We make drive components on our own metalworking lines and supply robot builders. They need a precision speed reducer, sold without a motor, for the joints of an industrial robot.

1. Volume is 10,000 a year, at a mid-market price. Dedicated tooling may pay for itself. Our gear hobs come in module steps of 0.25, and we cannot grind gear flanks.
2. Ratio 92.4:1. The controller accepts an exact fraction.
3. Output torque: 167 N m rated at 15 rpm, 412 N m at start and stop, 833 N m in an emergency stop.
4. The output carries 882 N m of tilt, 1,764 N m in that stop with a side load of 8.8 kN, and 3.9 kN of thrust towards the motor, with no other support.
5. Backlash at the output: 1.5 arcmin at most.
6. Life: 6,000 hours at rated torque and speed.
7. Housing: 145 mm flange, 16 M6 screws on a 135 mm circle, rear flange face 36.8 mm behind the output face. Housings locate on 122 mm in front or 124 mm behind, the latter with a 120 x 2 O-ring.
8. Length 72 mm at most without the motor coupling piece; mass 6 kg at most with it.
9. The robot link covers the output face. It has a 38 mm spigot 2 mm high, a 5 mm locating pin 23.3 mm from centre, and six M10 screws, at (±32, 0) and (±30.5, ±21.5) mm.
10. The motor is coaxial: 2.4 N m rated, 6 N m peak, shaft 14 x 30 mm with a 5 mm key and an M5 end thread. Its face stands 101 mm behind the output face. Supply the piece that couples it.
11. Grease must stay in at the moving gap. Link and motor adapter close the ends.
12. The unit must leave its housing without hammering, and open for new bearings and close again in the same alignment.

**Design reasoning**

**What the joint asks**

The emergency stop sizes the structure: 833 N m of torque with 1,764 N m of tilt. Backlash sizes the fits. The motor fixes the efficiency: 167 / (92.4 x 2.4) = 0.75.

**Splitting the ratio**

1. *Cycloid output stage.* In a planetary stage with a 100 mm ring, 833 N m makes 16.7 kN at the teeth, or 5.6 kN on each of three planets. A cycloid disc spreads its load over many pins, and suits 1.5 arcmin better.

2. *Spur gears first.* A cycloid stage alone would need over 90 pins. On a 104 mm circle their pitch would be about 3.6 mm, less than one 4 mm pin. I use 40 pins and a 14:32 spur pair. With the case fixed, the ratio is 1 + 40 x 32/14 = 647/7 = 92.4. The cranks then turn at 600 rpm against the carrier, not at motor speed.

3. *Two cranks.* A third would add a shaft, a gear, two tapered bearings and two roller sets, and narrow the carrier's posts. At 833 N m, cranks 55 mm apart carry 833/0.055 = 15.1 kN each, or 7.6 kN per tapered bearing. Orbiting forces bring that to an estimated 9.6 kN, against a static rating of 14 kN.

**Fitting the gears between bore and rim**

4. *Module 1.25 at 27.5 mm centres.* For 46 teeth, three of our hobs come near the size. Module 1 puts the cranks at 23 mm, where their disc bores would break into the centre hole. Module 1.5 puts them at 34.5 mm, where gears of 24 mm pitch radius would reach outside the carrier head's 51.5 mm. Module 1.25 gives 28.75 mm, which leaves only 0.5 mm of wall outside the gear pockets. Profile shifts of -1.4 and +0.5 draw the centres in to 27.5 mm and that wall grows to 1.75 mm. Both tooth counts are even, so two identical gears mesh with one pinion.

5. *Unground flanks.* Gears and pinion are 16MnCr5, hobbed and carburised. Each tooth is thinned by 0.035 mm to allow for the quench. The 40:1 stage behind divides this play by 40.

**Discs and pins**

6. *Two opposed discs.* One disc would push sideways on the main bearings with 833/0.036 = 23 kN, 36 mm being the pitch radius (40 x 0.9). Two opposed discs cancel that force and leave a small couple. Each is 8 mm wide with 39 lobes. As 39 is odd, the same disc turned half round serves as the second.

7. *Disc material and webs.* Rollers run straight in the 26.5 mm crank bores, so the disc is through-hardened 100Cr6, ground on bores, faces and lobes. The thinnest web, between centre hole and crank bore, is 27.5 - 12 - 13.25 = 2.25 mm.

8. *Loose pins in the case.* Forty bought 4 x 15.8 mm rollers lie in half-round grooves. One broach stroke cuts all the grooves and the land, so no pitch error builds up from indexing. The main bearings' outer rings close the groove ends. The case is forged 42CrMo4, with no heat treatment after broaching.

**Carrying the robot's arm**

9. *Main bearings back to back.* The 90 x 115 x 13 mm angular contact bearings have 40 degree contact and rows 29.3 mm apart. Their load centres lie 29.3 + 102.5 x tan 40° = 115 mm apart. The emergency tilt is then 1,764/0.115 = 15.3 kN per row. Half of the 8.8 kN side load brings the front row to 19.7 kN, against 28 kN static. Face to face they would lie 57 mm apart and carry 31 kN from the tilt alone.

10. *A carrier in two halves.* The discs must go over the posts, so the carrier splits behind them. The posts are forged in one with the front half, as separate posts would add a second joint. Both halves are C45. Four M8 screws at 37 N m clamp with about 4 x 37/(0.2 x 0.008) = 92 kN, against some 20 kN of axial bearing load. Two taper pins hold the alignment. Their places differ by 1 mm, so the plate pins on only as it was ground. They also take shear from torque and tilt, still to be worked out.

11. *Preload by spacers.* The main spacer is ground 0.04 mm thicker than its measured gap. Spacers of 0.6 to 1.4 mm set the tapered bearings.

**Cranks**

12. The cranks are carburised 16MnCr5, with two eccentrics of 0.9 mm throw on which the rollers run. The gear sits on a ten-tooth spline between circlips. Spline clearance is 0.012 mm per flank: 0.024 mm at 5 mm radius is 16.5 arcmin, or 0.4 arcmin at the output. Gears and cranks are therefore paired by gauge.

**Motor, grease and cables**

13. The pinion reaches the gears through the unit's centre. Its 21.5 mm shank clears the orbiting 24 mm disc holes by 12 - 0.9 - 10.75 = 0.35 mm, less run-out, which needs a limit. It fills the bore, so robot cables pass outside. The unit has no wiring of its own.

14. A 103 x 116 x 5 mm lip seal closes the moving gap. The output threads are blind, so grease cannot pass them. Filling is grade 00 molybdenum grease, at fitting.

**Making it**

- Forged, then machined and ground: case, carrier, rear plate, discs. The volume pays for the dies. Carrier and rear plate are finish-ground as a pinned pair.
- Turned from bar and carburised: cranks, gears, pinion.
- Blanked from hard strip and ground: thrust washers, crank spacers. The main spacer is turned from tube.
- Bought: bearings, roller sets, pins, circlips, seal, screws and taper pins. Bearings, roller sets and seal are special sizes.

**Putting it together**

1. Measure the bearing stacks; grind spacers and front washers; grade pins and rollers.
2. Fit roller sets, discs, washers and tapered bearings to the cranks, the discs' index holes at opposite cranks.
3. Fit bore circlips and front main bearing to the carrier; join it to the case; add the crank module.
4. Slide in the pins one by one.
5. Fit circlips, spacers and rear main bearing to the rear plate. Seat it with the screws, drive the taper pins, then torque the screws.
6. Fit the inner gear circlips, the gears mark to mark round a master pinion, then the outer circlips and the seal.

For service, two M6 threads in the flange jack the unit off its pilot. The taper pins have draw threads, and notches behind the main bearings admit a puller.

**Check against the brief**

1. Volume and tooling: suited, if we have or buy a 25 degree hob. Price: not costed; the special bought parts need quotes first.
2. Ratio: met, 647/7.
3. Torque: to be tested. The disc web beside the crank bore is the weak spot, at an estimated 970 MPa in the emergency stop. At 412 N m that is 480 MPa at each start, so its fatigue must be calculated before release. The motor needs 75% efficiency to reach 167 N m, with no margin; if the unit gives less, the buyer must be asked for a stronger motor.
4. Tilt and thrust: the main bearings hold, at 19.7 + 0.52 x 3.9 = 21.7 kN of 28 kN static on the front row. The whole unit is to be tested.
5. Backlash: to be tested. I estimate 1.4 arcmin, so the margin is thin and depends on graded pins and paired splines. The 0.03 mm of play that pairing allows would make it 1.5; that limit must drop to 0.024 mm.
6. Life: to be tested. Front main bearing: about 10 kN, (24/10)³ = 13.8 million turns, 15,000 hours. Tapered bearings: about 2 kN, (14/2)^(10/3) = 656 million turns, 18,000 hours each before preload. The eccentric rollers' rating must come from their supplier.
7. Housing: met, with a 145 mm flange, 16 holes of 6.6 mm on 135 mm, rear face at 18.3 + 18.5 = 36.8 mm, 122 and 124 mm pilots and the O-ring groove.
8. Length: met, 65 mm. Mass: about 5 kg with the pinion, to be weighed.
9. Link: met, by a 38 mm recess 2.2 mm deep, a 5 mm hole at 23.3 mm and six M10 threads placed as asked.
10. Motor fit: met. The pinion ends 6 mm short of the motor face.
11. Grease: to be tested. The seal runs over a wall only 1.75 mm thick at the pockets. After its chamfers, that wall leaves the link a face of only 0.95 mm to seal on. If either leaks, the 44.5 mm pockets must be narrowed round the 38.5 mm gears.
12. Removal and reopening: provided for; repeat alignment to be tested.

Torsional stiffness is not calculated and must be measured on the first units.

design.py (build123d, millimetres) builds the pieces and their assembly, and ends with product, the parts list, where each made piece names the folder of its shop programs. Its other words: bodies: what moves as one, the first standing still; joins: how the copies of a body hold; joints: a tree, each at 0 in the pose drawn; flexible: thin and springy; loops: pins that close a linkage; couples: gears, screws, belts and cables; order: each copy with the way it comes from, and how far; show: about six seconds of the product at work; stands: false if it is held, hung or bolted down; mounted: what a wall, door or bench holds; beside: lies by the product; part_of: the larger machine; yearly: how many are made in a year; spec: the ratings, loads, sizes and flows of such a product.

FILE: design.py
"""Two-crank RV cycloidal reducer, 145 mm frame.

A pinion on the customer's motor turns two spur gears, each on a crankshaft in the output carrier. The cranks swing two
39-lobed discs round inside 40 pins, so that the carrier creeps on by one pin for each turn of the cranks. The pinion is
supplied loose; the unit is filled with grade 00 molybdenum grease when it is fitted.

Each piece has its axis along Z and its front face on z = 0. A depth is measured back from the output face.
"""

import math

from build123d import *


EDGE = 0.5  # chamfer on turned edges and lead-ins
SMALL_EDGE, FINE_EDGE, HAIR_EDGE = 0.3, 0.2, 0.1
DRILL_POINT = 118
RUN_OUT = 3.5  # tap drill beyond the full thread
TAP_DRILL = {4: 3.3, 5: 4.2, 6: 5.0, 8: 6.8, 10: 8.5}
PITCH = {4: 0.7, 6: 1.0, 8: 1.25, 10: 1.5}

# Cycloid stage
PINS = 40
LOBES = PINS - 1
PIN_CIRCLE = 104
PIN_D, PIN_L = 4, 15.8  # pins and rollers are picked from 0.002 grades to set each unit's play; all are drawn at full size
GROOVE_D = 4.005
ECCENTRICITY = 0.9
DISC_W, DISC_HOLE = 8, 24
DISC_PLAY = 0.1  # beside and between the discs
INDEX_AT, INDEX_D = (20, 37.5), 3  # for the pin of each fixture, so that a disc goes on only one way round
LOBE_SHIFT, LOBE_OFFSET = 0.055, 0.039  # profile relief: with the grooves' play, 0.02 at tips and roots and 0.003 on the flanks
ROLLERS, ROLLER_D, ROLLER_L = 23, 3, 8
ECCENTRIC_D = 20.5
DISC_BORE = ECCENTRIC_D + 2 * ROLLER_D
CAGE_RIM, CAGE_RIM_D, CAGE_BORE, CAGE_BARS_D = 0.5, 23.9, 21.1, 22.1

CRANK_RADIUS = 27.5
MODULE, PRESSURE_ANGLE = 1.25, 25
GEAR_TEETH, GEAR_SHIFT = 32, -1.4
PINION_TEETH, PINION_SHIFT = 14, 0.5
BACKLASH = 0.035  # off each tooth, for the quench: the flanks stay as hobbed and hardened, as the shop has no gear grinder
RATIO = 1 + PINS * GEAR_TEETH / PINION_TEETH  # 647/7 with the case fixed
GEAR_D = 38.5
GEAR_DEPTH, GEAR_W = 3.5, 4.5
GEAR_FLOAT = 0.05  # between the circlips, when these lie on the outer flanks of their grooves
GEAR_SPOT_D, GEAR_SPOT = 19, 0.4
GEAR_HOLE_CIRCLE, GEAR_HOLE_D, PULLER_THREAD = 25, 3.7, 4
GEAR_HOLE_ANGLE = -5  # plain holes, from the tooth on +X
GEAR_SPLINE_ANGLE = 7  # a groove of the splined bore, from the tooth on +X
MARK_D, MARK_ANGLE = 0.8, -54  # timing marks, from the spline tooth over the front eccentric
GEAR_MARK_RADIUS, CRANK_MARK_RADIUS = 8.5, 3.2

# Spline; its spaces are end-milled with round roots, as a hob would run out into the journal
SPLINE_TEETH, SPLINE_D, SPLINE_PITCH_D = 10, 11, 10
SPLINE_ROOT_R, SPLINE_FLANK_ANGLE = 0.8, 25
SPLINE_PLAY = 0.012  # on each flank: a close sliding fit; gears and cranks are paired by gauge after carburising, to 0.03 of play in all at most

# Bought parts; bearings, roller sets and seal are their suppliers' special sizes for this frame
MAIN_BORE, MAIN_D, MAIN_W = 90, 115, 13  # angular contact ball bearing, C 24 kN and C0 28 kN
CONTACT_ANGLE = 40  # back to back, the pair's load centres lie 115 apart
BALL_CIRCLE = (MAIN_BORE + MAIN_D) / 2
BALLS, BALL_D, BALL_PLAY, RING_EDGE = 36, 8, 0.01, 0.6
INNER_HIGH_D, INNER_LOW_D, OUTER_HIGH_D, OUTER_LOW_D = 100.5, 96, 104.5, 109  # shoulders beside the raceways
BALL_CAGE_T, BALL_CAGE_W = 1, 10
TAPER_BORE, TAPER_D, TAPER_W = 12, 26, 11.5  # tapered roller bearing, C 14 kN and C0 14 kN
CUP_W, CUP_SMALL_D, CUP_ANGLE = 9.5, 20.8, 12
TAPER_ROLLERS, TAPER_ROLLER_AT, TAPER_ROLLER_L, TAPER_ROLLER_ANGLE = 14, 2.3, 8, 1.9
BORE_CLIP_T, BORE_GROOVE_D, BORE_GROOVE_W = 1.2, 27.2, 1.3  # DIN 472, 26
BORE_CLIP_BACK, BORE_CLIP_TAPER, BORE_CLIP_LUG, BORE_CLIP_EYE, BORE_CLIP_GAP, BORE_CLIP_SPAN = 2.8, 0.5, 3.8, 2, 32, 50
GEAR_CLIP_T, GEAR_GROOVE_D, GEAR_GROOVE_W = 1, 10.5, 1.1  # DIN 471, 11
GEAR_CLIP_BACK, GEAR_CLIP_TAPER, GEAR_CLIP_LUG, GEAR_CLIP_EYE, GEAR_CLIP_GAP, GEAR_CLIP_SPAN = 1.8, 0.3, 3.3, 1.5, 1.4, 42
SCREW_D, SCREW_L, SCREW_HEAD_D, SCREW_HEAD_H, SCREW_KEY = 8, 20, 13, 8, 6  # ISO 4762, class 12.9, tightened to 37 N m
DOWEL_D, DOWEL_L, DOWEL_TAPER = 8, 25, 1 / 50  # ISO 8736 taper pin; the two carry the rear plate's share of the torque and tilting force
DOWEL_THREAD, DOWEL_THREAD_L = 5, 8  # for drawing it, after which the rear plate lifts off freely
DOWEL_REACH, DOWEL_HOLE_L, DOWEL_PRESS = 11, 13, 0.015  # in the posts
MAIN_PRESS, TAPER_PRESS = 0.02, 0.01  # seats m5; the preload holds each ring against its shoulder
MAIN_SLIP = 0.02  # seats G5

# Case
FLANGE_D, FLANGE_DEPTH, FLANGE_T = 145, 18.3, 18.5
BOLT_CIRCLE, BOLTS, BOLT_HOLE, JACK_THREAD = 135, 16, 6.6, 6  # clearance for M6, ISO 273
CASE_DEPTH, NOSE_D = 4.5, 121
PILOT_DEPTH, PILOT_D, PILOT_BLEND = 12, 122, 0.5
SEAL_D = 116
SEAL_W = 5
SEAL_PRESS, SEAL_GRIP = 0.3, 0.8  # on the diameters
TAIL_D, CASE_END = 124, 54.5
O_GROOVE_D, O_GROOVE_W, O_GROOVE_GAP = 121, 2.65, 4  # for the customer's 120 x 2 O-ring

# Output carrier
HEAD_D = 103
HEAD_T = 12
NOTCH_RADIUS, NOTCH_D, NOTCH_DEPTH = 52, 12, 2  # two in each half's shoulder, for a puller's claws behind the main bearing
POCKET_D, POCKET_DEPTH = 44.5, 8.5
SPIGOT_D, SPIGOT_DEPTH, RECESS_D = 38, 2.2, 35
BORE_D, BORE_END = 23.5, 16
RELIEF_D = 25
OUTPUT_THREAD = 10  # M10 for the robot's link; blind, so that no grease passes
OUTPUT_THREAD_L = 16
OUTPUT_HOLES = [(side * x, y) for side in (1, -1) for x, y in ((30.5, 21.5), (32, 0), (30.5, -21.5))]
LOCATOR_AT, LOCATOR_D = (23.3, 0), 5
LOCATOR_L = 8
PAIR_MARK_AT, PAIR_MARK_D = (46.8, 0), 1.4
POST_OUTER, POST_INNER, POST_FLANK, POST_CORNER = 42, 20, 23, 4  # radii; the discs keep a web of 8 between window and crank bore
WINDOW_GAP = ECCENTRICITY + 0.6
SCREWS = [(x, y) for x in (31, -31) for y in (12.5, -12.5)]
DOWELS = [(35, 0), (-34, 0)]  # uneven, so that the rear plate pins on only as it was ground
SCREW_THREAD_L = 12
CRANKS = [(0, CRANK_RADIUS), (0, -CRANK_RADIUS)]

# Rear plate and spacers; plate and carrier are screwed, pinned and then ground as one pair
LENGTH = 65
DISH_D, DISH_DEPTH = 86, 5
SCREW_HOLE, SCREW_SINK_D, SCREW_SINK = 9, 14, 8.5
MAIN_SPACER_D, MAIN_SPACER_BORE, MAIN_SPACER_GAP = 98, 90.6, 1.5  # the gap lies behind the rear main bearing, with both rings pressed on and no load
MAIN_PRELOAD = 0.04  # by which the main spacer is ground thicker than its measured gap
MAIN_SPACER_T = MAIN_SPACER_GAP + MAIN_PRELOAD
CRANK_SPACER_D, CRANK_SPACER_BORE, CRANK_SPACER_T = 25.8, 21.2, 1  # ground to between 0.6 and 1.4, to suit the measured stack
CRANK_PRELOAD = 0.02  # by which the tapered bearings' stack is longer than the room between the outer flanks of its circlip grooves
WASHER_D, WASHER_BORE, WASHER_T = 23, 12.2, 1  # the front one is ground to centre the eccentrics between the carrier's halves

# Crankshaft
CRANK_DEPTH = 1.5
CENTRE_D, CENTRE_SINK_D, CENTRE_L = 1.6, 3.6, 3.5  # centre holes, DIN 332 A
JOURNAL_D = TAPER_BORE + TAPER_PRESS
UNDERCUT_D, UNDERCUT_W = 11.6, 1  # round reliefs for the grinding wheel

# Input pinion
PINION_L, PINION_W = 92, 8
PINION_D = 20.9
PINION_NECK_D, PINION_NECK_END, PINION_SHANK_D = 15.5, 22, 21.5
PINION_HUB_D, PINION_HUB_L = 24, 32
MOTOR_SHAFT_D, MOTOR_SHAFT_L, KEY_W, KEY_REACH = 14, 20, 5, 9.3  # for a 14 x 30 servo shaft of 2.4 N m, key to DIN 6885
CHIP_ROOM_D, CHIP_ROOM_W = 19.6, 4
DRAW_BOLT_HOLE, DRAW_BOLT_SINK_D, DRAW_BOLT_SINK = 5.5, 9, 14  # for the customer's M5 x 60

# The stack, as depths
LAND_DEPTH = HEAD_T + MAIN_W
LAND_W = 2 * DISC_W + 3 * DISC_PLAY
LAND_END = LAND_DEPTH + LAND_W
MIDDLE = LAND_DEPTH + LAND_W / 2
ECCENTRIC_W = LAND_W / 2 + CAGE_RIM
CUP_REACH = ECCENTRIC_W + WASHER_T + TAPER_W  # from the middle to the back of each cup
FRONT_CLIP = MIDDLE - CUP_REACH - BORE_CLIP_T
REAR_CLIP = MIDDLE + CUP_REACH + CRANK_SPACER_T - CRANK_PRELOAD
FRONT_GROOVE = FRONT_CLIP  # the cups press both circlips outward, against the far flanks of their grooves
REAR_GROOVE = REAR_CLIP + BORE_CLIP_T - BORE_GROOVE_W
PLATE_T = LENGTH - LAND_END
PLATE_WEB = PLATE_T - DISH_DEPTH
PLATE_SEAT_L = MAIN_W + MAIN_SPACER_GAP
SEAT_D = MAIN_BORE + MAIN_PRESS
CRANK_L = MIDDLE + CUP_REACH - CRANK_DEPTH
CRANK_MIDDLE = MIDDLE - CRANK_DEPTH
SPLINE_L = MIDDLE - CUP_REACH - CRANK_DEPTH
GEAR_CLIPS = [GEAR_DEPTH + GEAR_SPOT - GEAR_CLIP_T, GEAR_DEPTH + GEAR_W]
GEAR_GROOVES = [GEAR_CLIPS[0] - CRANK_DEPTH, GEAR_CLIPS[1] + GEAR_CLIP_T + GEAR_FLOAT - GEAR_GROOVE_W - CRANK_DEPTH]
SPLINE_CUT = GEAR_GROOVES[1] + 0.5
UNDERCUTS = [CRANK_MIDDLE + side * (ECCENTRIC_W + UNDERCUT_W / 2) for side in (-1, 1)]

CRANK_ANGLE = 140
CASE_ANGLE = (CRANK_ANGLE - 90 + 360) / PINS
CLIP_ANGLES = [48, 20]
AXIS_HEIGHT = FLANGE_D / 2
PINION_STANDS_AT = (-27, 80)  # supplied loose for the motor shaft

BELOW = (Align.CENTER, Align.CENTER, Align.MAX)


def polar(radius, angle):
    return radius * math.cos(math.radians(angle)), radius * math.sin(math.radians(angle))


def chamfered(corners):
    """The (radius, z) points of a closed outline of (diameter, depth[, chamfer]) corners."""
    spots = [Vector(corner[0] / 2, -corner[1]) for corner in corners]
    points = []
    for k, corner in enumerate(corners):
        if len(corner) == 2:
            points.append(spots[k])
        else:
            points += [spots[k] + (other - spots[k]).normalized() * corner[2] for other in (spots[k - 1], spots[(k + 1) % len(spots)])]
    return [(point.X, point.Y) for point in points]


def half_section(corners):
    with BuildSketch(Plane.XZ, mode=Mode.PRIVATE) as section:
        Polygon(*chamfered(corners), align=None)
    return section.sketch


def blind_hole(d, depth, mouth=SMALL_EDGE, thread=0):
    """A drilled hole with its point and a chamfered mouth; a thread runs down to RUN_OUT short of its depth."""
    point = d / 2 / math.tan(math.radians(DRILL_POINT / 2))
    wall = [(thread, depth - RUN_OUT), (d, depth - RUN_OUT)] if thread else []
    with BuildPart(mode=Mode.PRIVATE) as hole:
        revolve(half_section([(0, 0), ((thread or d) + 2 * mouth, 0), (thread or d, mouth), *wall, (d, depth), (0, depth + point)]), Axis.Z)
    return hole.part


def through_hole(d, length, mouth=SMALL_EDGE):
    """A hole that is chamfered at both ends."""
    with BuildPart(mode=Mode.PRIVATE) as hole:
        revolve(half_section([(0, 0), (d + 2 * mouth, 0), (d, mouth), (d, length - mouth), (d + 2 * mouth, length), (0, length)]), Axis.Z)
    return hole.part


def dowel_bore(depth):
    """The diameter of a taper pin's hole at this depth from the output face; the taper runs on through both halves."""
    return DOWEL_D - DOWEL_PRESS + (depth - LAND_END + DOWEL_REACH) * DOWEL_TAPER


def taper_hole(start, end, blind):
    """A taper pin's hole from one depth to another, with its mouth on z = 0."""
    first, last, length = dowel_bore(start), dowel_bore(end), abs(end - start)
    point = last / 2 / math.tan(math.radians(DRILL_POINT / 2))
    foot = [(last, length), (0, length + point)] if blind else [(last, length - SMALL_EDGE), (last + 2 * SMALL_EDGE, length), (0, length)]
    with BuildPart(mode=Mode.PRIVATE) as hole:
        revolve(half_section([(0, 0), (first + 2 * SMALL_EDGE, 0), (first, SMALL_EDGE), *foot]), Axis.Z)
    return hole.part


def spot(d):
    """A spot-drilled mark of 90 degrees."""
    with BuildPart(mode=Mode.PRIVATE) as mark:
        Cone(0, d / 2, d / 2, align=BELOW)
    return mark.part


def centre_hole():
    sink = (CENTRE_SINK_D - CENTRE_D) / 2 / math.tan(math.radians(30))
    point = CENTRE_D / 2 / math.tan(math.radians(DRILL_POINT / 2))
    with BuildPart(mode=Mode.PRIVATE) as hole:
        revolve(half_section([(0, 0), (CENTRE_SINK_D, 0), (CENTRE_D, sink), (CENTRE_D, CENTRE_L), (0, CENTRE_L + point)]), Axis.Z)
    return hole.part


def tooth_flank(module, teeth, shift, pressure, thinning, inner, outer):
    """(radius, half angle of the tooth) along an involute flank, from diameter inner to outer."""
    alpha = math.radians(pressure)
    base = module * teeth * math.cos(alpha) / 2
    involute = lambda a: math.tan(a) - a
    half = (math.pi / 2 + 2 * shift * math.tan(alpha) - thinning / module) / teeth + involute(alpha)
    start = max(inner / 2, base)
    radii = [start + (outer / 2 - start) * (k / 4) ** 1.5 for k in range(5)]
    return [(r, math.degrees(half - involute(math.acos(base / r)))) for r in radii]


def tooth_space(flank, teeth, root, reach):
    """The space between two teeth, centred on +X and open out to the diameter reach; its root is one arc."""
    side = [polar(r, 180 / teeth - a) for r, a in flank]
    other = [(x, -y) for x, y in side]
    with BuildSketch(mode=Mode.PRIVATE) as space:
        with BuildLine():
            Spline(*side)
            Spline(*other)
            ThreePointArc(side[0], (root / 2, 0), other[0])
            Polyline(side[-1], (reach / 2, side[-1][1]), (reach / 2, other[-1][1]), other[-1])
        make_face()
    return space.sketch


def root_diameter(module, teeth, shift):
    return module * (teeth - 2.5 + 2 * shift)


GEAR_ROOT = root_diameter(MODULE, GEAR_TEETH, GEAR_SHIFT)
PINION_ROOT = root_diameter(MODULE, PINION_TEETH, PINION_SHIFT)


def spline_flank(length, play=0.0):
    """Foot and head of the upper flank of a spline space that is centred on +X."""
    foot = Vector(SPLINE_PITCH_D / 2, 0) + Vector(polar(SPLINE_ROOT_R - play, 90 + SPLINE_FLANK_ANGLE))
    return foot, foot + Vector(polar(length, SPLINE_FLANK_ANGLE))


def spline_socket():
    """The corners of the gear's broached bore."""
    foot, head = spline_flank(0.95, SPLINE_PLAY)
    tooth = [Vector(head.X, -head.Y), Vector(foot.X, -foot.Y), foot, head]
    turned = [corner.rotate(Axis.Z, GEAR_SPLINE_ANGLE + 360 * (k + 0.5) / SPLINE_TEETH) for k in range(SPLINE_TEETH) for corner in tooth]
    return [(corner.X, corner.Y) for corner in turned]


def lobe_point(share):
    """The disc's edge, share lobes on from the root on +Y: the equidistant of a shortened epicycloid."""
    t = 2 * math.pi * share / LOBES
    way = lambda angle: Vector(-math.sin(angle), math.cos(angle))
    radius = PIN_CIRCLE / 2 - LOBE_SHIFT
    normal = (way(t) * radius - way(PINS * t) * ECCENTRICITY * PINS).normalized()
    return way(t) * radius - way(PINS * t) * ECCENTRICITY - normal * (PIN_D / 2 - LOBE_OFFSET)


def posts(grow=0.0):
    """The section of the carrier's two posts, or grown, that of the discs' windows."""
    with BuildSketch(mode=Mode.PRIVATE) as section:
        Circle(POST_OUTER + grow)
        Circle(POST_INNER - grow, mode=Mode.SUBTRACT)
        with Locations(*CRANKS):
            Circle(POST_FLANK - grow, mode=Mode.SUBTRACT)
        corners = [v for v in section.vertices() if abs(v.Y) > 1]
        fillet(corners, POST_CORNER + grow)
    return section.sketch


# Turned outlines: (diameter, depth from the piece's own front face, chamfer)
CASE_L = CASE_END - CASE_DEPTH
CASE_FLANGE = FLANGE_DEPTH - CASE_DEPTH
CASE_LAND = LAND_DEPTH - CASE_DEPTH
CASE_SEAT_D = MAIN_D + MAIN_SLIP
CASE_OUTLINE = [
    (SEAL_D, 0, SMALL_EDGE),
    (NOSE_D, 0, EDGE),
    (NOSE_D, PILOT_DEPTH - CASE_DEPTH - EDGE),
    (PILOT_D, PILOT_DEPTH - CASE_DEPTH),
    (PILOT_D, CASE_FLANGE),
    (FLANGE_D, CASE_FLANGE, EDGE),
    (FLANGE_D, CASE_FLANGE + FLANGE_T, EDGE),
    (TAIL_D, CASE_FLANGE + FLANGE_T),
    (TAIL_D, CASE_L, EDGE),
    (CASE_SEAT_D, CASE_L, EDGE),
    (CASE_SEAT_D, CASE_LAND + LAND_W),
    (PIN_CIRCLE, CASE_LAND + LAND_W),
    (PIN_CIRCLE, CASE_LAND),
    (CASE_SEAT_D, CASE_LAND),
    (CASE_SEAT_D, SEAL_W + EDGE),
    (SEAL_D, SEAL_W),
]
O_GROOVE_AT = CASE_FLANGE + FLANGE_T + O_GROOVE_GAP

CARRIER_OUTLINE = [
    (SPIGOT_D, 0, SMALL_EDGE),
    (HEAD_D, 0, EDGE),
    (HEAD_D, HEAD_T, SMALL_EDGE),
    (SEAT_D, HEAD_T),
    (SEAT_D, LAND_DEPTH, EDGE),
    (RELIEF_D, LAND_DEPTH),
    (RELIEF_D, BORE_END),
    (BORE_D, BORE_END),
    (BORE_D, POCKET_DEPTH),
    (RECESS_D, POCKET_DEPTH),
    (RECESS_D, SPIGOT_DEPTH),
    (SPIGOT_D, SPIGOT_DEPTH),
]

PLATE_OUTLINE = [
    (RELIEF_D, 0, SMALL_EDGE),
    (SEAT_D, 0, EDGE),
    (SEAT_D, PLATE_SEAT_L),
    (HEAD_D, PLATE_SEAT_L, SMALL_EDGE),
    (HEAD_D, PLATE_T, EDGE),
    (DISH_D, PLATE_T, EDGE),
    (DISH_D, PLATE_WEB),
    (RELIEF_D, PLATE_WEB, EDGE),
]

PINION_OUTLINE = [
    (DRAW_BOLT_HOLE, DRAW_BOLT_SINK),
    (DRAW_BOLT_SINK_D, DRAW_BOLT_SINK),
    (DRAW_BOLT_SINK_D, 0),
    (PINION_D, 0, EDGE),
    (PINION_D, PINION_W),
    (PINION_NECK_D, PINION_W),
    (PINION_NECK_D, PINION_NECK_END),
    (PINION_SHANK_D, PINION_NECK_END),
    (PINION_SHANK_D, PINION_L - PINION_HUB_L - 2),
    (PINION_HUB_D, PINION_L - PINION_HUB_L),
    (PINION_HUB_D, PINION_L, EDGE),
    (MOTOR_SHAFT_D, PINION_L, EDGE),
    (MOTOR_SHAFT_D, PINION_L - MOTOR_SHAFT_L),
    (CHIP_ROOM_D, PINION_L - MOTOR_SHAFT_L),
    (CHIP_ROOM_D, PINION_L - MOTOR_SHAFT_L - CHIP_ROOM_W),
    (DRAW_BOLT_HOLE, PINION_L - MOTOR_SHAFT_L - CHIP_ROOM_W),
]

CONE_OUTLINE = [
    (TAPER_BORE, 0.5, SMALL_EDGE), (15.6, 0.5), (15.6, 1.6),  # small rib
    (14.7, 1.6), (17, 9.7),  # raceway
    (19, 9.7), (19, TAPER_W), (TAPER_BORE, TAPER_W, EDGE),  # guide rib
]

SEAL_OUTLINE = [
    (HEAD_D + 1.6, 1.4), (HEAD_D, 0.7), (HEAD_D, 0.3), (HEAD_D + 3, 0.5),  # dust lip
    (HEAD_D + 4, 0), (SEAL_D - 6, 0), (SEAL_D - 5.6, 0.2), (SEAL_D - 3.4, 0.2), (SEAL_D - 3, 0),  # face with its shallow channel
    (SEAL_D + SEAL_PRESS, 0, FINE_EDGE), (SEAL_D + SEAL_PRESS, SEAL_W, SMALL_EDGE), (SEAL_D - 3, SEAL_W), (SEAL_D - 3, 1.6),  # rubber-covered case
    (HEAD_D + 4, 1.6), (HEAD_D + 4, 4.4), (HEAD_D + 1.4, 4.4), (HEAD_D - SEAL_GRIP, 3.6),  # sprung lip
]


def ring(outer, inner, length, at=0.0):
    """A plain ring whose front lies at the depth given."""
    with BuildPart(mode=Mode.PRIVATE) as plain:
        with BuildSketch(Plane.XY.offset(-at)):
            Circle(outer / 2)
            Circle(inner / 2, mode=Mode.SUBTRACT)
        extrude(amount=-length)
    return plain.part


def make_case():
    with BuildPart() as case:
        revolve(half_section(CASE_OUTLINE), Axis.Z)
        pilot_edges = case.edges().filter_by(GeomType.CIRCLE).filter_by(lambda edge: math.isclose(edge.radius, PILOT_D / 2))
        fillet(pilot_edges.sort_by(Axis.Z)[0], PILOT_BLEND)
        add(ring(TAIL_D, O_GROOVE_D, O_GROOVE_W, O_GROOVE_AT), mode=Mode.SUBTRACT)
        with Locations((0, 0, -CASE_LAND)), PolarLocations(PIN_CIRCLE / 2, PINS):
            Cylinder(GROOVE_D / 2, LAND_W, align=BELOW, mode=Mode.SUBTRACT)
        with Locations((0, 0, SMALL_EDGE - CASE_LAND - LAND_W)), PolarLocations(PIN_CIRCLE / 2, PINS):
            Cone(GROOVE_D / 2 + SMALL_EDGE, GROOVE_D / 2, SMALL_EDGE, align=BELOW, mode=Mode.SUBTRACT)  # lead-in for the pins
        bolt, jack = through_hole(BOLT_HOLE, FLANGE_T, FINE_EDGE), through_hole(JACK_THREAD, FLANGE_T, HAIR_EDGE)
        with Locations((0, 0, -CASE_FLANGE)):
            with PolarLocations(BOLT_CIRCLE / 2, BOLTS, 180 / BOLTS):
                add(bolt, mode=Mode.SUBTRACT)
            with PolarLocations(BOLT_CIRCLE / 2, 2, 90):
                add(jack, mode=Mode.SUBTRACT)
    return case.part


def make_output_carrier():
    crank_bore = through_hole(TAPER_D, LAND_DEPTH)
    clip_groove = ring(BORE_GROOVE_D, TAPER_D - 1, BORE_GROOVE_W, FRONT_GROOVE)
    output_hole = blind_hole(TAP_DRILL[OUTPUT_THREAD], OUTPUT_THREAD_L + RUN_OUT, EDGE, OUTPUT_THREAD)
    screw_hole = blind_hole(TAP_DRILL[SCREW_D], SCREW_THREAD_L + RUN_OUT, thread=SCREW_D)
    dowel_hole = taper_hole(LAND_END, LAND_END - DOWEL_HOLE_L, blind=True)
    locator_hole, mark = blind_hole(LOCATOR_D, LOCATOR_L, HAIR_EDGE), spot(PAIR_MARK_D)
    with BuildPart() as carrier:
        revolve(half_section(CARRIER_OUTLINE), Axis.Z)
        extrude(Pos(0, 0, -LAND_DEPTH) * posts(), LAND_W, dir=(0, 0, -1))
        with Locations(*CRANKS):
            Cylinder(POCKET_D / 2, POCKET_DEPTH, align=BELOW, mode=Mode.SUBTRACT)
            Cone(POCKET_D / 2, POCKET_D / 2 + SMALL_EDGE, SMALL_EDGE, align=BELOW, mode=Mode.SUBTRACT)
            add(crank_bore, mode=Mode.SUBTRACT)
            add(clip_groove, mode=Mode.SUBTRACT)
        with Locations((0, 0, NOTCH_DEPTH - HEAD_T)), PolarLocations(NOTCH_RADIUS, 2):
            Cylinder(NOTCH_D / 2, NOTCH_DEPTH, align=BELOW, mode=Mode.SUBTRACT)
        with Locations(*OUTPUT_HOLES):
            add(output_hole, mode=Mode.SUBTRACT)
        with Locations(LOCATOR_AT):
            add(locator_hole, mode=Mode.SUBTRACT)
        with Locations(PAIR_MARK_AT):
            add(mark, mode=Mode.SUBTRACT)
        with Locations(Location((0, 0, -LAND_END), (180, 0, 0))):
            with Locations(*SCREWS):
                add(screw_hole, mode=Mode.SUBTRACT)
            with Locations(*DOWELS):
                add(dowel_hole, mode=Mode.SUBTRACT)
    return carrier.part


def make_rear_plate():
    crank_bore, dowel_hole = through_hole(TAPER_D, PLATE_WEB), taper_hole(LAND_END, LAND_END + PLATE_WEB, blind=False)
    clip_groove = ring(BORE_GROOVE_D, TAPER_D - 1, BORE_GROOVE_W, REAR_GROOVE - LAND_END)
    with BuildPart() as plate:
        revolve(half_section(PLATE_OUTLINE), Axis.Z)
        with Locations(*CRANKS):
            add(crank_bore, mode=Mode.SUBTRACT)
            add(clip_groove, mode=Mode.SUBTRACT)
        with Locations(*DOWELS):
            add(dowel_hole, mode=Mode.SUBTRACT)
        with Locations((0, 0, -PLATE_SEAT_L)), PolarLocations(NOTCH_RADIUS, 2):
            Cylinder(NOTCH_D / 2, NOTCH_DEPTH, align=BELOW, mode=Mode.SUBTRACT)
        with Locations(Location((0, 0, -PLATE_WEB), (180, 0, 0))), Locations(*SCREWS):
            CounterBoreHole(SCREW_HOLE / 2, SCREW_SINK_D / 2, SCREW_SINK)
    return plate.part


def make_cycloid_disc():
    centre, crank_bore, windows = through_hole(DISC_HOLE, DISC_W, EDGE), through_hole(DISC_BORE, DISC_W, FINE_EDGE), posts(WINDOW_GAP)
    with BuildPart() as disc:
        with BuildSketch():
            with BuildLine():  # ground after hardening, from the finished crank bores
                for lobe in range(LOBES):
                    Spline(*[lobe_point(lobe + (1 - math.cos(math.pi * k / 24)) / 2) for k in range(25)])
            make_face()
            add(windows, mode=Mode.SUBTRACT)
        extrude(amount=-DISC_W)
        chamfer([edge for face in disc.faces().filter_by(Plane.XY) for edge in face.outer_wire().edges()], SMALL_EDGE)  # lead-in for the pins
        with Locations(INDEX_AT):
            Hole(INDEX_D / 2)
        add(centre, mode=Mode.SUBTRACT)
        with Locations(*CRANKS):
            add(crank_bore, mode=Mode.SUBTRACT)
    return disc.part


def make_crankshaft():
    outline = [(0, 0), (SPLINE_D, 0, SMALL_EDGE), (SPLINE_D, SPLINE_L - EDGE), (JOURNAL_D, SPLINE_L), (JOURNAL_D, CRANK_L, EDGE), (0, CRANK_L)]
    foot, head = spline_flank(1.5)
    with BuildSketch() as space:
        with Locations((SPLINE_PITCH_D / 2, 0)):
            Circle(SPLINE_ROOT_R)
        Polygon((foot.X, -foot.Y), (head.X, -head.Y), (head.X, head.Y), (foot.X, foot.Y), align=None)
    centre, mark = centre_hole(), spot(MARK_D)
    clip_grooves = [ring(JOURNAL_D, GEAR_GROOVE_D, GEAR_GROOVE_W, at) for at in GEAR_GROOVES]
    with BuildPart() as crank:
        revolve(half_section(outline), Axis.Z)
        with Locations(*[(0, 0, -at) for at in UNDERCUTS]):
            Torus((UNDERCUT_D + UNDERCUT_W) / 2, UNDERCUT_W / 2, mode=Mode.SUBTRACT)
        add(clip_grooves, mode=Mode.SUBTRACT)
        with BuildSketch(), PolarLocations(0, SPLINE_TEETH, 180 / SPLINE_TEETH):
            add(space.sketch)
        extrude(amount=SPLINE_CUT, dir=(0, 0, -1), mode=Mode.SUBTRACT)
        with Locations((ECCENTRICITY, 0, ECCENTRIC_W - CRANK_MIDDLE), (-ECCENTRICITY, 0, -CRANK_MIDDLE)):
            Cylinder(ECCENTRIC_D / 2, ECCENTRIC_W, align=BELOW)
        with Locations(Location(), Location((0, 0, -CRANK_L), (180, 0, 0))):
            add(centre, mode=Mode.SUBTRACT)
        with Locations(polar(CRANK_MARK_RADIUS, MARK_ANGLE)):
            add(mark, mode=Mode.SUBTRACT)
    return crank.part


def make_spur_gear():
    flank = tooth_flank(MODULE, GEAR_TEETH, GEAR_SHIFT, PRESSURE_ANGLE, BACKLASH, GEAR_ROOT, GEAR_D + 0.2)
    space = tooth_space(flank, GEAR_TEETH, GEAR_ROOT, GEAR_D + 1)
    puller, mark = through_hole(PULLER_THREAD, GEAR_W), spot(MARK_D)
    with BuildPart() as gear:
        with BuildSketch():
            Circle(GEAR_D / 2)
            with PolarLocations(0, GEAR_TEETH, 180 / GEAR_TEETH):
                add(space, mode=Mode.SUBTRACT)
            Polygon(*spline_socket(), align=None, mode=Mode.SUBTRACT)
        extrude(amount=-GEAR_W)
        Cylinder(GEAR_SPOT_D / 2, GEAR_SPOT, align=BELOW, mode=Mode.SUBTRACT)
        with PolarLocations(GEAR_HOLE_CIRCLE / 2, 2, GEAR_HOLE_ANGLE):
            Hole(GEAR_HOLE_D / 2)
        with PolarLocations(GEAR_HOLE_CIRCLE / 2, 2, GEAR_HOLE_ANGLE + 90):
            add(puller, mode=Mode.SUBTRACT)
        with Locations((*polar(GEAR_MARK_RADIUS, GEAR_SPLINE_ANGLE + MARK_ANGLE), -GEAR_SPOT)):
            add(mark, mode=Mode.SUBTRACT)
    return gear.part


def make_input_pinion():
    flank = tooth_flank(MODULE, PINION_TEETH, PINION_SHIFT, PRESSURE_ANGLE, BACKLASH, PINION_ROOT + 0.8, PINION_D + 0.1)
    space = tooth_space(flank, PINION_TEETH, PINION_ROOT, PINION_D + 1)
    with BuildPart() as pinion:
        revolve(half_section(PINION_OUTLINE), Axis.Z)
        with BuildSketch(), PolarLocations(0, PINION_TEETH, 180 / PINION_TEETH):
            add(space)
        extrude(amount=PINION_W, dir=(0, 0, -1), mode=Mode.SUBTRACT)
        with BuildSketch(Plane.XY.offset(-PINION_L)):
            Rectangle(KEY_REACH, KEY_W, align=(Align.MIN, Align.CENTER))
        extrude(amount=MOTOR_SHAFT_L, mode=Mode.SUBTRACT)
    return pinion.part


def make_thrust_washer():
    with BuildPart() as washer:
        Cylinder(WASHER_D / 2, WASHER_T, align=BELOW)
        Hole(WASHER_BORE / 2)
    return washer.part


def make_crank_spacer():
    with BuildPart() as spacer:
        Cylinder(CRANK_SPACER_D / 2, CRANK_SPACER_T, align=BELOW)
        Hole(CRANK_SPACER_BORE / 2)
    return spacer.part


def make_main_spacer():
    with BuildPart() as spacer:
        Cylinder(MAIN_SPACER_D / 2, MAIN_SPACER_T, align=BELOW)
        Hole(MAIN_SPACER_BORE / 2)
    return spacer.part


def make_ring_pin():
    with BuildPart() as pin:
        Cylinder(PIN_D / 2, PIN_L, align=BELOW)
        chamfer(pin.edges().filter_by(GeomType.CIRCLE), SMALL_EDGE)
    return pin.part


def make_roller_set():
    """Rollers in a comb cage, whose rim faces the thrust washer."""
    with BuildPart() as rollers:
        add(ring(CAGE_RIM_D, CAGE_BORE, CAGE_RIM, -CAGE_RIM))
        add(ring(CAGE_BARS_D, CAGE_BORE, ROLLER_L - 2 * CAGE_RIM))
        with PolarLocations((ECCENTRIC_D + ROLLER_D) / 2, ROLLERS):
            Cylinder(ROLLER_D / 2, ROLLER_L, align=BELOW)
    return rollers.part


def make_main_inner_ring():
    """The high shoulder is in front. Balls and cage are drawn as one with the ring"""
    outline = [
        (MAIN_BORE, 0, RING_EDGE), (INNER_HIGH_D, 0), (INNER_HIGH_D, MAIN_W / 2),
        (INNER_LOW_D, MAIN_W / 2), (INNER_LOW_D, MAIN_W), (MAIN_BORE, MAIN_W, RING_EDGE),
    ]
    with BuildPart() as inner:
        revolve(half_section(outline), Axis.Z)
        with Locations((0, 0, -MAIN_W / 2)):
            Torus(BALL_CIRCLE / 2, BALL_D / 2 - 0.1, mode=Mode.SUBTRACT)
            with PolarLocations(BALL_CIRCLE / 2, BALLS):
                Sphere(BALL_D / 2)
        add(ring(BALL_CIRCLE + BALL_CAGE_T, BALL_CIRCLE - BALL_CAGE_T, BALL_CAGE_W, (MAIN_W - BALL_CAGE_W) / 2))
    return inner.part


def make_main_outer_ring():
    """The high shoulder is behind, where it keeps the ring pins in."""
    outline = [
        (OUTER_LOW_D, 0), (MAIN_D, 0, RING_EDGE), (MAIN_D, MAIN_W, RING_EDGE),
        (OUTER_HIGH_D, MAIN_W), (OUTER_HIGH_D, MAIN_W / 2), (OUTER_LOW_D, MAIN_W / 2),
    ]
    with BuildPart() as outer:
        revolve(half_section(outline), Axis.Z)
        with Locations((0, 0, -MAIN_W / 2)):
            Torus(BALL_CIRCLE / 2, BALL_D / 2 + BALL_PLAY, mode=Mode.SUBTRACT)
    return outer.part


def make_taper_cup():
    wide = CUP_SMALL_D + 2 * CUP_W * math.tan(math.radians(CUP_ANGLE))
    with BuildPart() as cup:
        revolve(half_section([(CUP_SMALL_D, 0), (TAPER_D, 0, SMALL_EDGE), (TAPER_D, CUP_W, SMALL_EDGE), (wide, CUP_W)]), Axis.Z)
    return cup.part


def make_taper_cone():
    """The rollers' cones meet the cup's at one point of the axis. They are drawn as one with the ring, without their cage"""
    apex = CUP_SMALL_D / 2 / math.tan(math.radians(CUP_ANGLE))
    near, slope = apex + TAPER_ROLLER_AT, math.tan(math.radians(TAPER_ROLLER_ANGLE))
    roller = Rot(0, TAPER_ROLLER_ANGLE - CUP_ANGLE, 0) * Pos(0, 0, -near)
    with BuildPart() as cone:
        revolve(half_section(CONE_OUTLINE), Axis.Z)
        with Locations((0, 0, apex)), PolarLocations(0, TAPER_ROLLERS), Locations(roller):
            Cone((near + TAPER_ROLLER_L) * slope, near * slope, TAPER_ROLLER_L, align=BELOW)
    return cone.part


def make_gear_circlip():
    """The gap lies on +X."""
    with BuildPart() as clip:
        with BuildSketch():
            with Locations((-GEAR_CLIP_TAPER, 0)):
                Circle(GEAR_GROOVE_D / 2 + GEAR_CLIP_BACK - GEAR_CLIP_TAPER)
            with PolarLocations((GEAR_GROOVE_D + GEAR_CLIP_LUG) / 2, 2, -GEAR_CLIP_SPAN / 2, GEAR_CLIP_SPAN, endpoint=True):
                RectangleRounded(GEAR_CLIP_LUG, GEAR_CLIP_LUG, GEAR_CLIP_LUG / 3)
                Circle(GEAR_CLIP_EYE / 2, mode=Mode.SUBTRACT)
            Circle(GEAR_GROOVE_D / 2, mode=Mode.SUBTRACT)
            Rectangle(GEAR_GROOVE_D, GEAR_CLIP_GAP, align=(Align.MIN, Align.CENTER), mode=Mode.SUBTRACT)
        extrude(amount=-GEAR_CLIP_T)
    return clip.part


def make_bore_circlip():
    with BuildPart() as clip:
        with BuildSketch():
            Circle(BORE_GROOVE_D / 2)
            with Locations((BORE_CLIP_TAPER, 0)):
                Circle(BORE_GROOVE_D / 2 - BORE_CLIP_BACK + BORE_CLIP_TAPER, mode=Mode.SUBTRACT)
            with PolarLocations((BORE_GROOVE_D - BORE_CLIP_LUG) / 2 - SMALL_EDGE, 2, -BORE_CLIP_SPAN / 2, BORE_CLIP_SPAN, endpoint=True):
                Circle(BORE_CLIP_LUG / 2)
                Circle(BORE_CLIP_EYE / 2, mode=Mode.SUBTRACT)
            Polygon((0, 0), polar(BORE_GROOVE_D, -BORE_CLIP_GAP / 2), polar(BORE_GROOVE_D, BORE_CLIP_GAP / 2), align=None, mode=Mode.SUBTRACT)
        extrude(amount=-BORE_CLIP_T)
    return clip.part


def make_lip_seal():
    """Its steel case and garter spring are not drawn apart from the rubber"""
    with BuildPart() as seal:
        revolve(half_section(SEAL_OUTLINE), Axis.Z)
    return seal.part


def make_screw():
    with BuildPart() as screw:
        revolve(half_section([(0, -SCREW_HEAD_H), (SCREW_HEAD_D, -SCREW_HEAD_H, EDGE), (SCREW_HEAD_D, 0), (SCREW_D, 0), (SCREW_D, SCREW_L, EDGE), (0, SCREW_L)]), Axis.Z)
        with BuildSketch(Plane.XY.offset(SCREW_HEAD_H)):
            RegularPolygon(SCREW_KEY / 2, 6, major_radius=False)
        extrude(amount=-SCREW_HEAD_H / 2, mode=Mode.SUBTRACT)
    return screw.part


def make_dowel():
    """The large end, with its thread, is on z = 0."""
    draw_hole = blind_hole(TAP_DRILL[DOWEL_THREAD], DOWEL_THREAD_L + RUN_OUT, thread=DOWEL_THREAD)
    with BuildPart() as dowel:
        revolve(half_section([(0, 0), (DOWEL_D + DOWEL_L * DOWEL_TAPER, 0, EDGE), (DOWEL_D, DOWEL_L, EDGE), (0, DOWEL_L)]), Axis.Z)
        add(draw_hole, mode=Mode.SUBTRACT)
    return dowel.part


def place(depth, at=(0, 0), angle=0.0, reverse=False):
    """A piece whose own front lies at this depth, facing out, or reversed, facing the motor."""
    return Location((0, 0, AXIS_HEIGHT), (90, 0, 0)) * Pos(*at, -depth) * Rot(0, 0, angle) * Rot(0, 180 * reverse, 0)


def thrown(at, throw):
    """The centre of the front (1) or rear (-1) eccentric about this axis."""
    x, y = polar(throw * ECCENTRICITY, CRANK_ANGLE)
    return at[0] + x, at[1] + y


def point(depth, at=(0, 0)):
    return list(place(depth, at).position)

if __name__ == "__main__":
    case, carrier, plate, disc = make_case(), make_output_carrier(), make_rear_plate(), make_cycloid_disc()
    crank, gear, pinion = make_crankshaft(), make_spur_gear(), make_input_pinion()
    washer, crank_spacer, main_spacer = make_thrust_washer(), make_crank_spacer(), make_main_spacer()
    pin, rollers, inner, outer = make_ring_pin(), make_roller_set(), make_main_inner_ring(), make_main_outer_ring()
    cup, cone, gear_clip, bore_clip = make_taper_cup(), make_taper_cone(), make_gear_circlip(), make_bore_circlip()
    seal, screw, dowel = make_lip_seal(), make_screw(), make_dowel()
    mains = [place(HEAD_T), place(LAND_END + MAIN_W, reverse=True)]
    ends = [(1, False), (-1, True)]
    tapers = [place(MIDDLE - side * CUP_REACH, at, reverse=back) for side, back in ends for at in CRANKS]
    assembly = Compound(children=[
        place(CASE_DEPTH, angle=CASE_ANGLE) * case,  # Case-1
        place(0) * carrier,  # Output carrier-1
        place(LAND_END) * plate,  # Rear plate-1
        place(LAND_DEPTH + DISC_PLAY, thrown((0, 0), 1)) * disc,  # Cycloid disc-1
        place(MIDDLE + DISC_PLAY / 2, thrown((0, 0), -1), 180) * disc,  # Cycloid disc-2
        *[place(CRANK_DEPTH, at, CRANK_ANGLE) * crank for at in CRANKS],  # Crankshaft
        *[place(GEAR_DEPTH, at, CRANK_ANGLE - GEAR_SPLINE_ANGLE) * gear for at in CRANKS],  # Spur gear
        *[place(MIDDLE - PIN_L / 2, polar(PIN_CIRCLE / 2, CASE_ANGLE + 360 * k / PINS)) * pin for k in range(PINS)],  # Ring pin
        *[place(MIDDLE - side * (ROLLER_L + DISC_PLAY / 2), thrown(at, side), reverse=back) * rollers for side, back in ends for at in CRANKS],  # Roller set
        *[place(MIDDLE - side * (ECCENTRIC_W + WASHER_T), at, reverse=back) * washer for side, back in ends for at in CRANKS],  # Thrust washer
        *[at * cone for at in tapers],  # Taper cone
        *[at * cup for at in tapers],  # Taper cup
        *[place(MIDDLE + CUP_REACH, at) * crank_spacer for at in CRANKS],  # Crank spacer
        *[place(depth, at) * bore_clip for depth in (FRONT_CLIP, REAR_CLIP) for at in CRANKS],  # Bore circlip
        *[place(depth, at, angle) * gear_clip for depth in GEAR_CLIPS for at, angle in zip(CRANKS, CLIP_ANGLES)],  # Gear circlip
        *[at * inner for at in mains],  # Main inner ring
        *[at * outer for at in mains],  # Main outer ring
        place(LAND_END + MAIN_W) * main_spacer,  # Main spacer-1
        place(CASE_DEPTH) * seal,  # Lip seal-1
        *[place(LAND_END + PLATE_WEB - SCREW_SINK, at, reverse=True) * screw for at in SCREWS],  # Carrier screw
        *[place(LAND_END - DOWEL_REACH + DOWEL_L, at, reverse=True) * dowel for at in DOWELS],  # Dowel
        Pos(*PINION_STANDS_AT, PINION_L) * pinion,  # Input pinion-1
    ])


def copies(name, *numbers):
    return [f"{name}-{n}" for n in numbers]


def crank_body(n):
    in_pairs = ("Roller set", "Thrust washer", "Taper cone", "Gear circlip")
    return [f"Crankshaft-{n}", f"Spur gear-{n}", *(copy for name in in_pairs for copy in copies(name, n, n + 2))]


OUT, BACK = [0, -1, 0], [0, 1, 0]
MAIN_BEARING = f"angular contact ball bearing {MAIN_BORE}x{MAIN_D}x{MAIN_W} for reducers, {CONTACT_ANGLE} degrees"
TAPER_BEARING = f"tapered roller bearing {TAPER_BORE}x{TAPER_D}x{TAPER_W}"

product = {
    "name": f"RV cycloidal precision reducer, {FLANGE_D} mm frame, ratio {RATIO:.1f}",
    "yearly": 10000,
    "part_of": "industrial robot joint",
    "stands": False,
    "mounted": ["Case-1"],
    "beside": ["Input pinion-1"],  # in service it reaches through the bore from behind and drives both spur gears
    "pieces": {
        "Case": {"folder": "case", "material": "alloy steel 42CrMo4", "finish": "bright steel"},
        "Output carrier": {"folder": "output_carrier", "material": "steel C45", "finish": "bright steel"},
        "Rear plate": {"folder": "rear_plate", "material": "steel C45", "finish": "bright steel"},
        "Cycloid disc": {"folder": "cycloid_disc", "material": "bearing steel 100Cr6", "finish": "steel"},
        "Crankshaft": {"folder": "crankshaft", "material": "case-hardening steel 16MnCr5", "finish": "bright steel"},
        "Spur gear": {"folder": "spur_gear", "material": "case-hardening steel 16MnCr5", "finish": "bright steel"},
        "Input pinion": {"folder": "input_pinion", "material": "case-hardening steel 16MnCr5", "finish": "bright steel"},
        "Thrust washer": {"folder": "thrust_washer", "material": "spring steel", "finish": "steel"},
        "Crank spacer": {"folder": "crank_spacer", "material": "spring steel", "finish": "steel"},
        "Main spacer": {"folder": "main_spacer", "material": "steel C45", "finish": "steel"},
        "Ring pin": {"bought": "bearing needle roller DIN 5402 4x15.8", "material": "bearing steel 100Cr6", "finish": "steel"},
        "Roller set": {"bought": "needle roller and cage bearing K20.5x26.5x8.5", "material": "bearing steel 100Cr6", "finish": "steel"},
        "Taper cone": {"bought": TAPER_BEARING, "material": "bearing steel 100Cr6", "finish": "steel"},
        "Taper cup": {"bought": TAPER_BEARING, "material": "bearing steel 100Cr6", "finish": "steel"},
        "Main inner ring": {"bought": MAIN_BEARING, "material": "bearing steel 100Cr6", "finish": "steel"},
        "Main outer ring": {"bought": MAIN_BEARING, "material": "bearing steel 100Cr6", "finish": "steel"},
        "Bore circlip": {"bought": "circlip DIN 472 26x1.2", "material": "spring steel", "finish": "blackened steel", "flexible": True},
        "Gear circlip": {"bought": "circlip DIN 471 11x1", "material": "spring steel", "finish": "steel", "flexible": True},
        "Lip seal": {"bought": "radial shaft seal NBR 103x116x5", "material": "rubber NBR", "finish": "black rubber", "grams": 15},
        "Carrier screw": {"bought": f"ISO4762 M{SCREW_D}x{SCREW_L} 12.9", "finish": "blackened steel"},
        "Dowel": {"bought": f"hardened taper pin with internal thread {DOWEL_D}x{DOWEL_L}, to the sizes of ISO 8736", "material": "steel C45", "finish": "steel"},
    },
    "bodies": {
        "case": ["Case-1"],
        "carrier": [
            "Output carrier-1", "Rear plate-1", "Main spacer-1", *copies("Main inner ring", 1, 2), *copies("Dowel", 1, 2), *copies("Crank spacer", 1, 2),
            *(copy for name in ("Taper cup", "Bore circlip", "Carrier screw") for copy in copies(name, 1, 2, 3, 4)),
        ],
        "upper crank": crank_body(1),
        "lower crank": crank_body(2),
        "front disc": ["Cycloid disc-1"],
        "rear disc": ["Cycloid disc-2"],
    },
    "joins": [
        ["Lip seal-1", "Case-1", "press"],
        ["Main inner ring-1", "Output carrier-1", "press"],
        ["Main inner ring-2", "Rear plate-1", "press"],
        *[[f"Dowel-{n}", half, "press"] for n in (1, 2) for half in ("Output carrier-1", "Rear plate-1")],
        *[[f"Carrier screw-{n}", "Output carrier-1", "glue"] for n in (1, 2, 3, 4)],  # thread locker
        *[[f"Taper cone-{n + end}", f"Crankshaft-{n}", "press"] for n in (1, 2) for end in (0, 2)],
        *[[f"Gear circlip-{n + end}", f"Crankshaft-{n}", "snap"] for n in (1, 2) for end in (0, 2)],
        *[[f"Bore circlip-{n + end}", half, "snap"] for n in (1, 2) for end, half in ((0, "Output carrier-1"), (2, "Rear plate-1"))],
    ],
    "joints": [
        {"name": "Output", "type": "hinge", "on": "case", "moves": "carrier", "at": point(MIDDLE), "axis": OUT},
        {"name": "upper crank", "type": "hinge", "on": "carrier", "moves": "upper crank", "at": point(MIDDLE, CRANKS[0]), "axis": OUT},
        {"name": "lower crank", "type": "hinge", "on": "carrier", "moves": "lower crank", "at": point(MIDDLE, CRANKS[1]), "axis": OUT},
        {"name": "front disc", "type": "hinge", "on": "upper crank", "moves": "front disc", "at": point(MIDDLE - DISC_W / 2, thrown(CRANKS[0], 1)), "axis": OUT},
        {"name": "rear disc", "type": "hinge", "on": "upper crank", "moves": "rear disc", "at": point(MIDDLE + DISC_W / 2, thrown(CRANKS[0], -1)), "axis": OUT},
    ],
    "loops": [
        {"between": ["front disc", "lower crank"], "at": point(MIDDLE - DISC_W / 2, thrown(CRANKS[1], 1)), "axis": OUT},
        {"between": ["rear disc", "lower crank"], "at": point(MIDDLE + DISC_W / 2, thrown(CRANKS[1], -1)), "axis": OUT},
    ],
    "couples": [  # the eccentrics keep the discs square to the carrier and the cranks in phase
        {"follows": "upper crank", "drive": "output", "ratio": -PINS, "between": ["Cycloid disc-1", "Case-1"]},
        {"follows": "lower crank", "drive": "output", "ratio": -PINS, "between": ["Roller set-2", "Cycloid disc-1"]},
        {"follows": "front disc", "drive": "output", "ratio": PINS, "between": ["Cycloid disc-1", "Roller set-2"]},
        {"follows": "rear disc", "drive": "output", "ratio": PINS, "between": ["Cycloid disc-2", "Roller set-4"]},
    ],
    "order": [
        {"group": "crank module", "steps": [
            {"put": copies("Crankshaft", 1, 2)},
            {"put": copies("Roller set", 1, 2), "from": OUT, "travel": 35},
            {"put": ["Cycloid disc-1"], "from": OUT, "travel": 35},  # its index hole by the upper crank
            {"put": copies("Thrust washer", 1, 2), "from": OUT, "travel": 25},
            *[{"put": [f"Taper cone-{n}", f"Taper cup-{n}"], "from": OUT, "travel": 25} for n in (1, 2)],
            {"put": copies("Roller set", 3, 4), "from": BACK, "travel": 25},
            {"put": ["Cycloid disc-2"], "from": BACK, "travel": 25},  # its index hole by the lower crank
            {"put": copies("Thrust washer", 3, 4), "from": BACK, "travel": 15},
            *[{"put": [f"Taper cone-{n}", f"Taper cup-{n}"], "from": BACK, "travel": 15} for n in (3, 4)],
        ]},
        {"group": "front half", "steps": [
            {"put": ["Output carrier-1"]},
            {"put": copies("Bore circlip", 1, 2), "from": OUT, "travel": 15},
            {"put": ["Main inner ring-1", "Main outer ring-1"], "from": BACK, "travel": 45},
        ]},
        {"group": "rear half", "steps": [
            {"put": ["Rear plate-1"]},
            {"put": copies("Bore circlip", 3, 4), "from": BACK, "travel": 20},
            {"put": copies("Crank spacer", 1, 2), "from": OUT, "travel": 20},
            {"put": ["Main spacer-1"], "from": OUT, "travel": 20},
            {"put": ["Main inner ring-2", "Main outer ring-2"], "from": OUT, "travel": 20},
        ]},
        {"put": ["Case-1"]},
        {"put": ["@front half"], "from": OUT, "travel": 50},
        {"put": ["@crank module"], "from": BACK, "travel": 60},
        {"put": copies("Ring pin", *range(1, PINS + 1)), "from": BACK, "travel": 35},  # one by one; groove and lobes hold each upright
        {"put": ["@rear half"], "from": BACK, "travel": 20},
        {"put": copies("Dowel", 1, 2), "from": BACK, "travel": 35},  # driven home once the screws have seated the plate, before their last torque
        {"put": copies("Carrier screw", 1, 2, 3, 4), "from": BACK, "travel": 40},  # they draw up both preloads
        {"put": copies("Gear circlip", 3, 4), "from": OUT, "travel": 12},
        {"put": copies("Spur gear", 1, 2), "from": OUT, "travel": 12},  # mark to mark, round a master pinion, which bars a gear that is a spline out
        {"put": copies("Gear circlip", 1, 2), "from": OUT, "travel": 8},
        {"put": ["Lip seal-1"], "from": OUT, "travel": 15},
        {"put": ["Input pinion-1"], "from": [0, 0, 1], "travel": 20},
    ],
    "show": [
        {"move": {"output": 360 / PINS}, "seconds": 1.5},
        {"move": {"output": 180}, "seconds": 3.5},
        {"move": {"output": 135}, "seconds": 1.5},
    ],
    "spec": {
        "grams": 4700,
        "size": [FLANGE_D, None, FLANGE_D],
        "mates": [["Case-1", f"PCD {BOLT_CIRCLE}"], ["Output carrier-1", f"M{OUTPUT_THREAD}"]],
        "loads": [  # 167 N m rated, 412 at start and stop and 833 in an emergency stop; 882 N m of tilt and 1764 in that stop; 3.9 kN of thrust
            {"joint": "output", "newton_metres": 833},
            {"on": "Output carrier-1", "newtons": 8820, "way": [0, 0, -1], "at": point(MIDDLE - 200)},
            {"on": "Output carrier-1", "newtons": 3900, "way": BACK, "at": point(0, (HEAD_D / 2 - 10, 0))},
        ],
    },
}
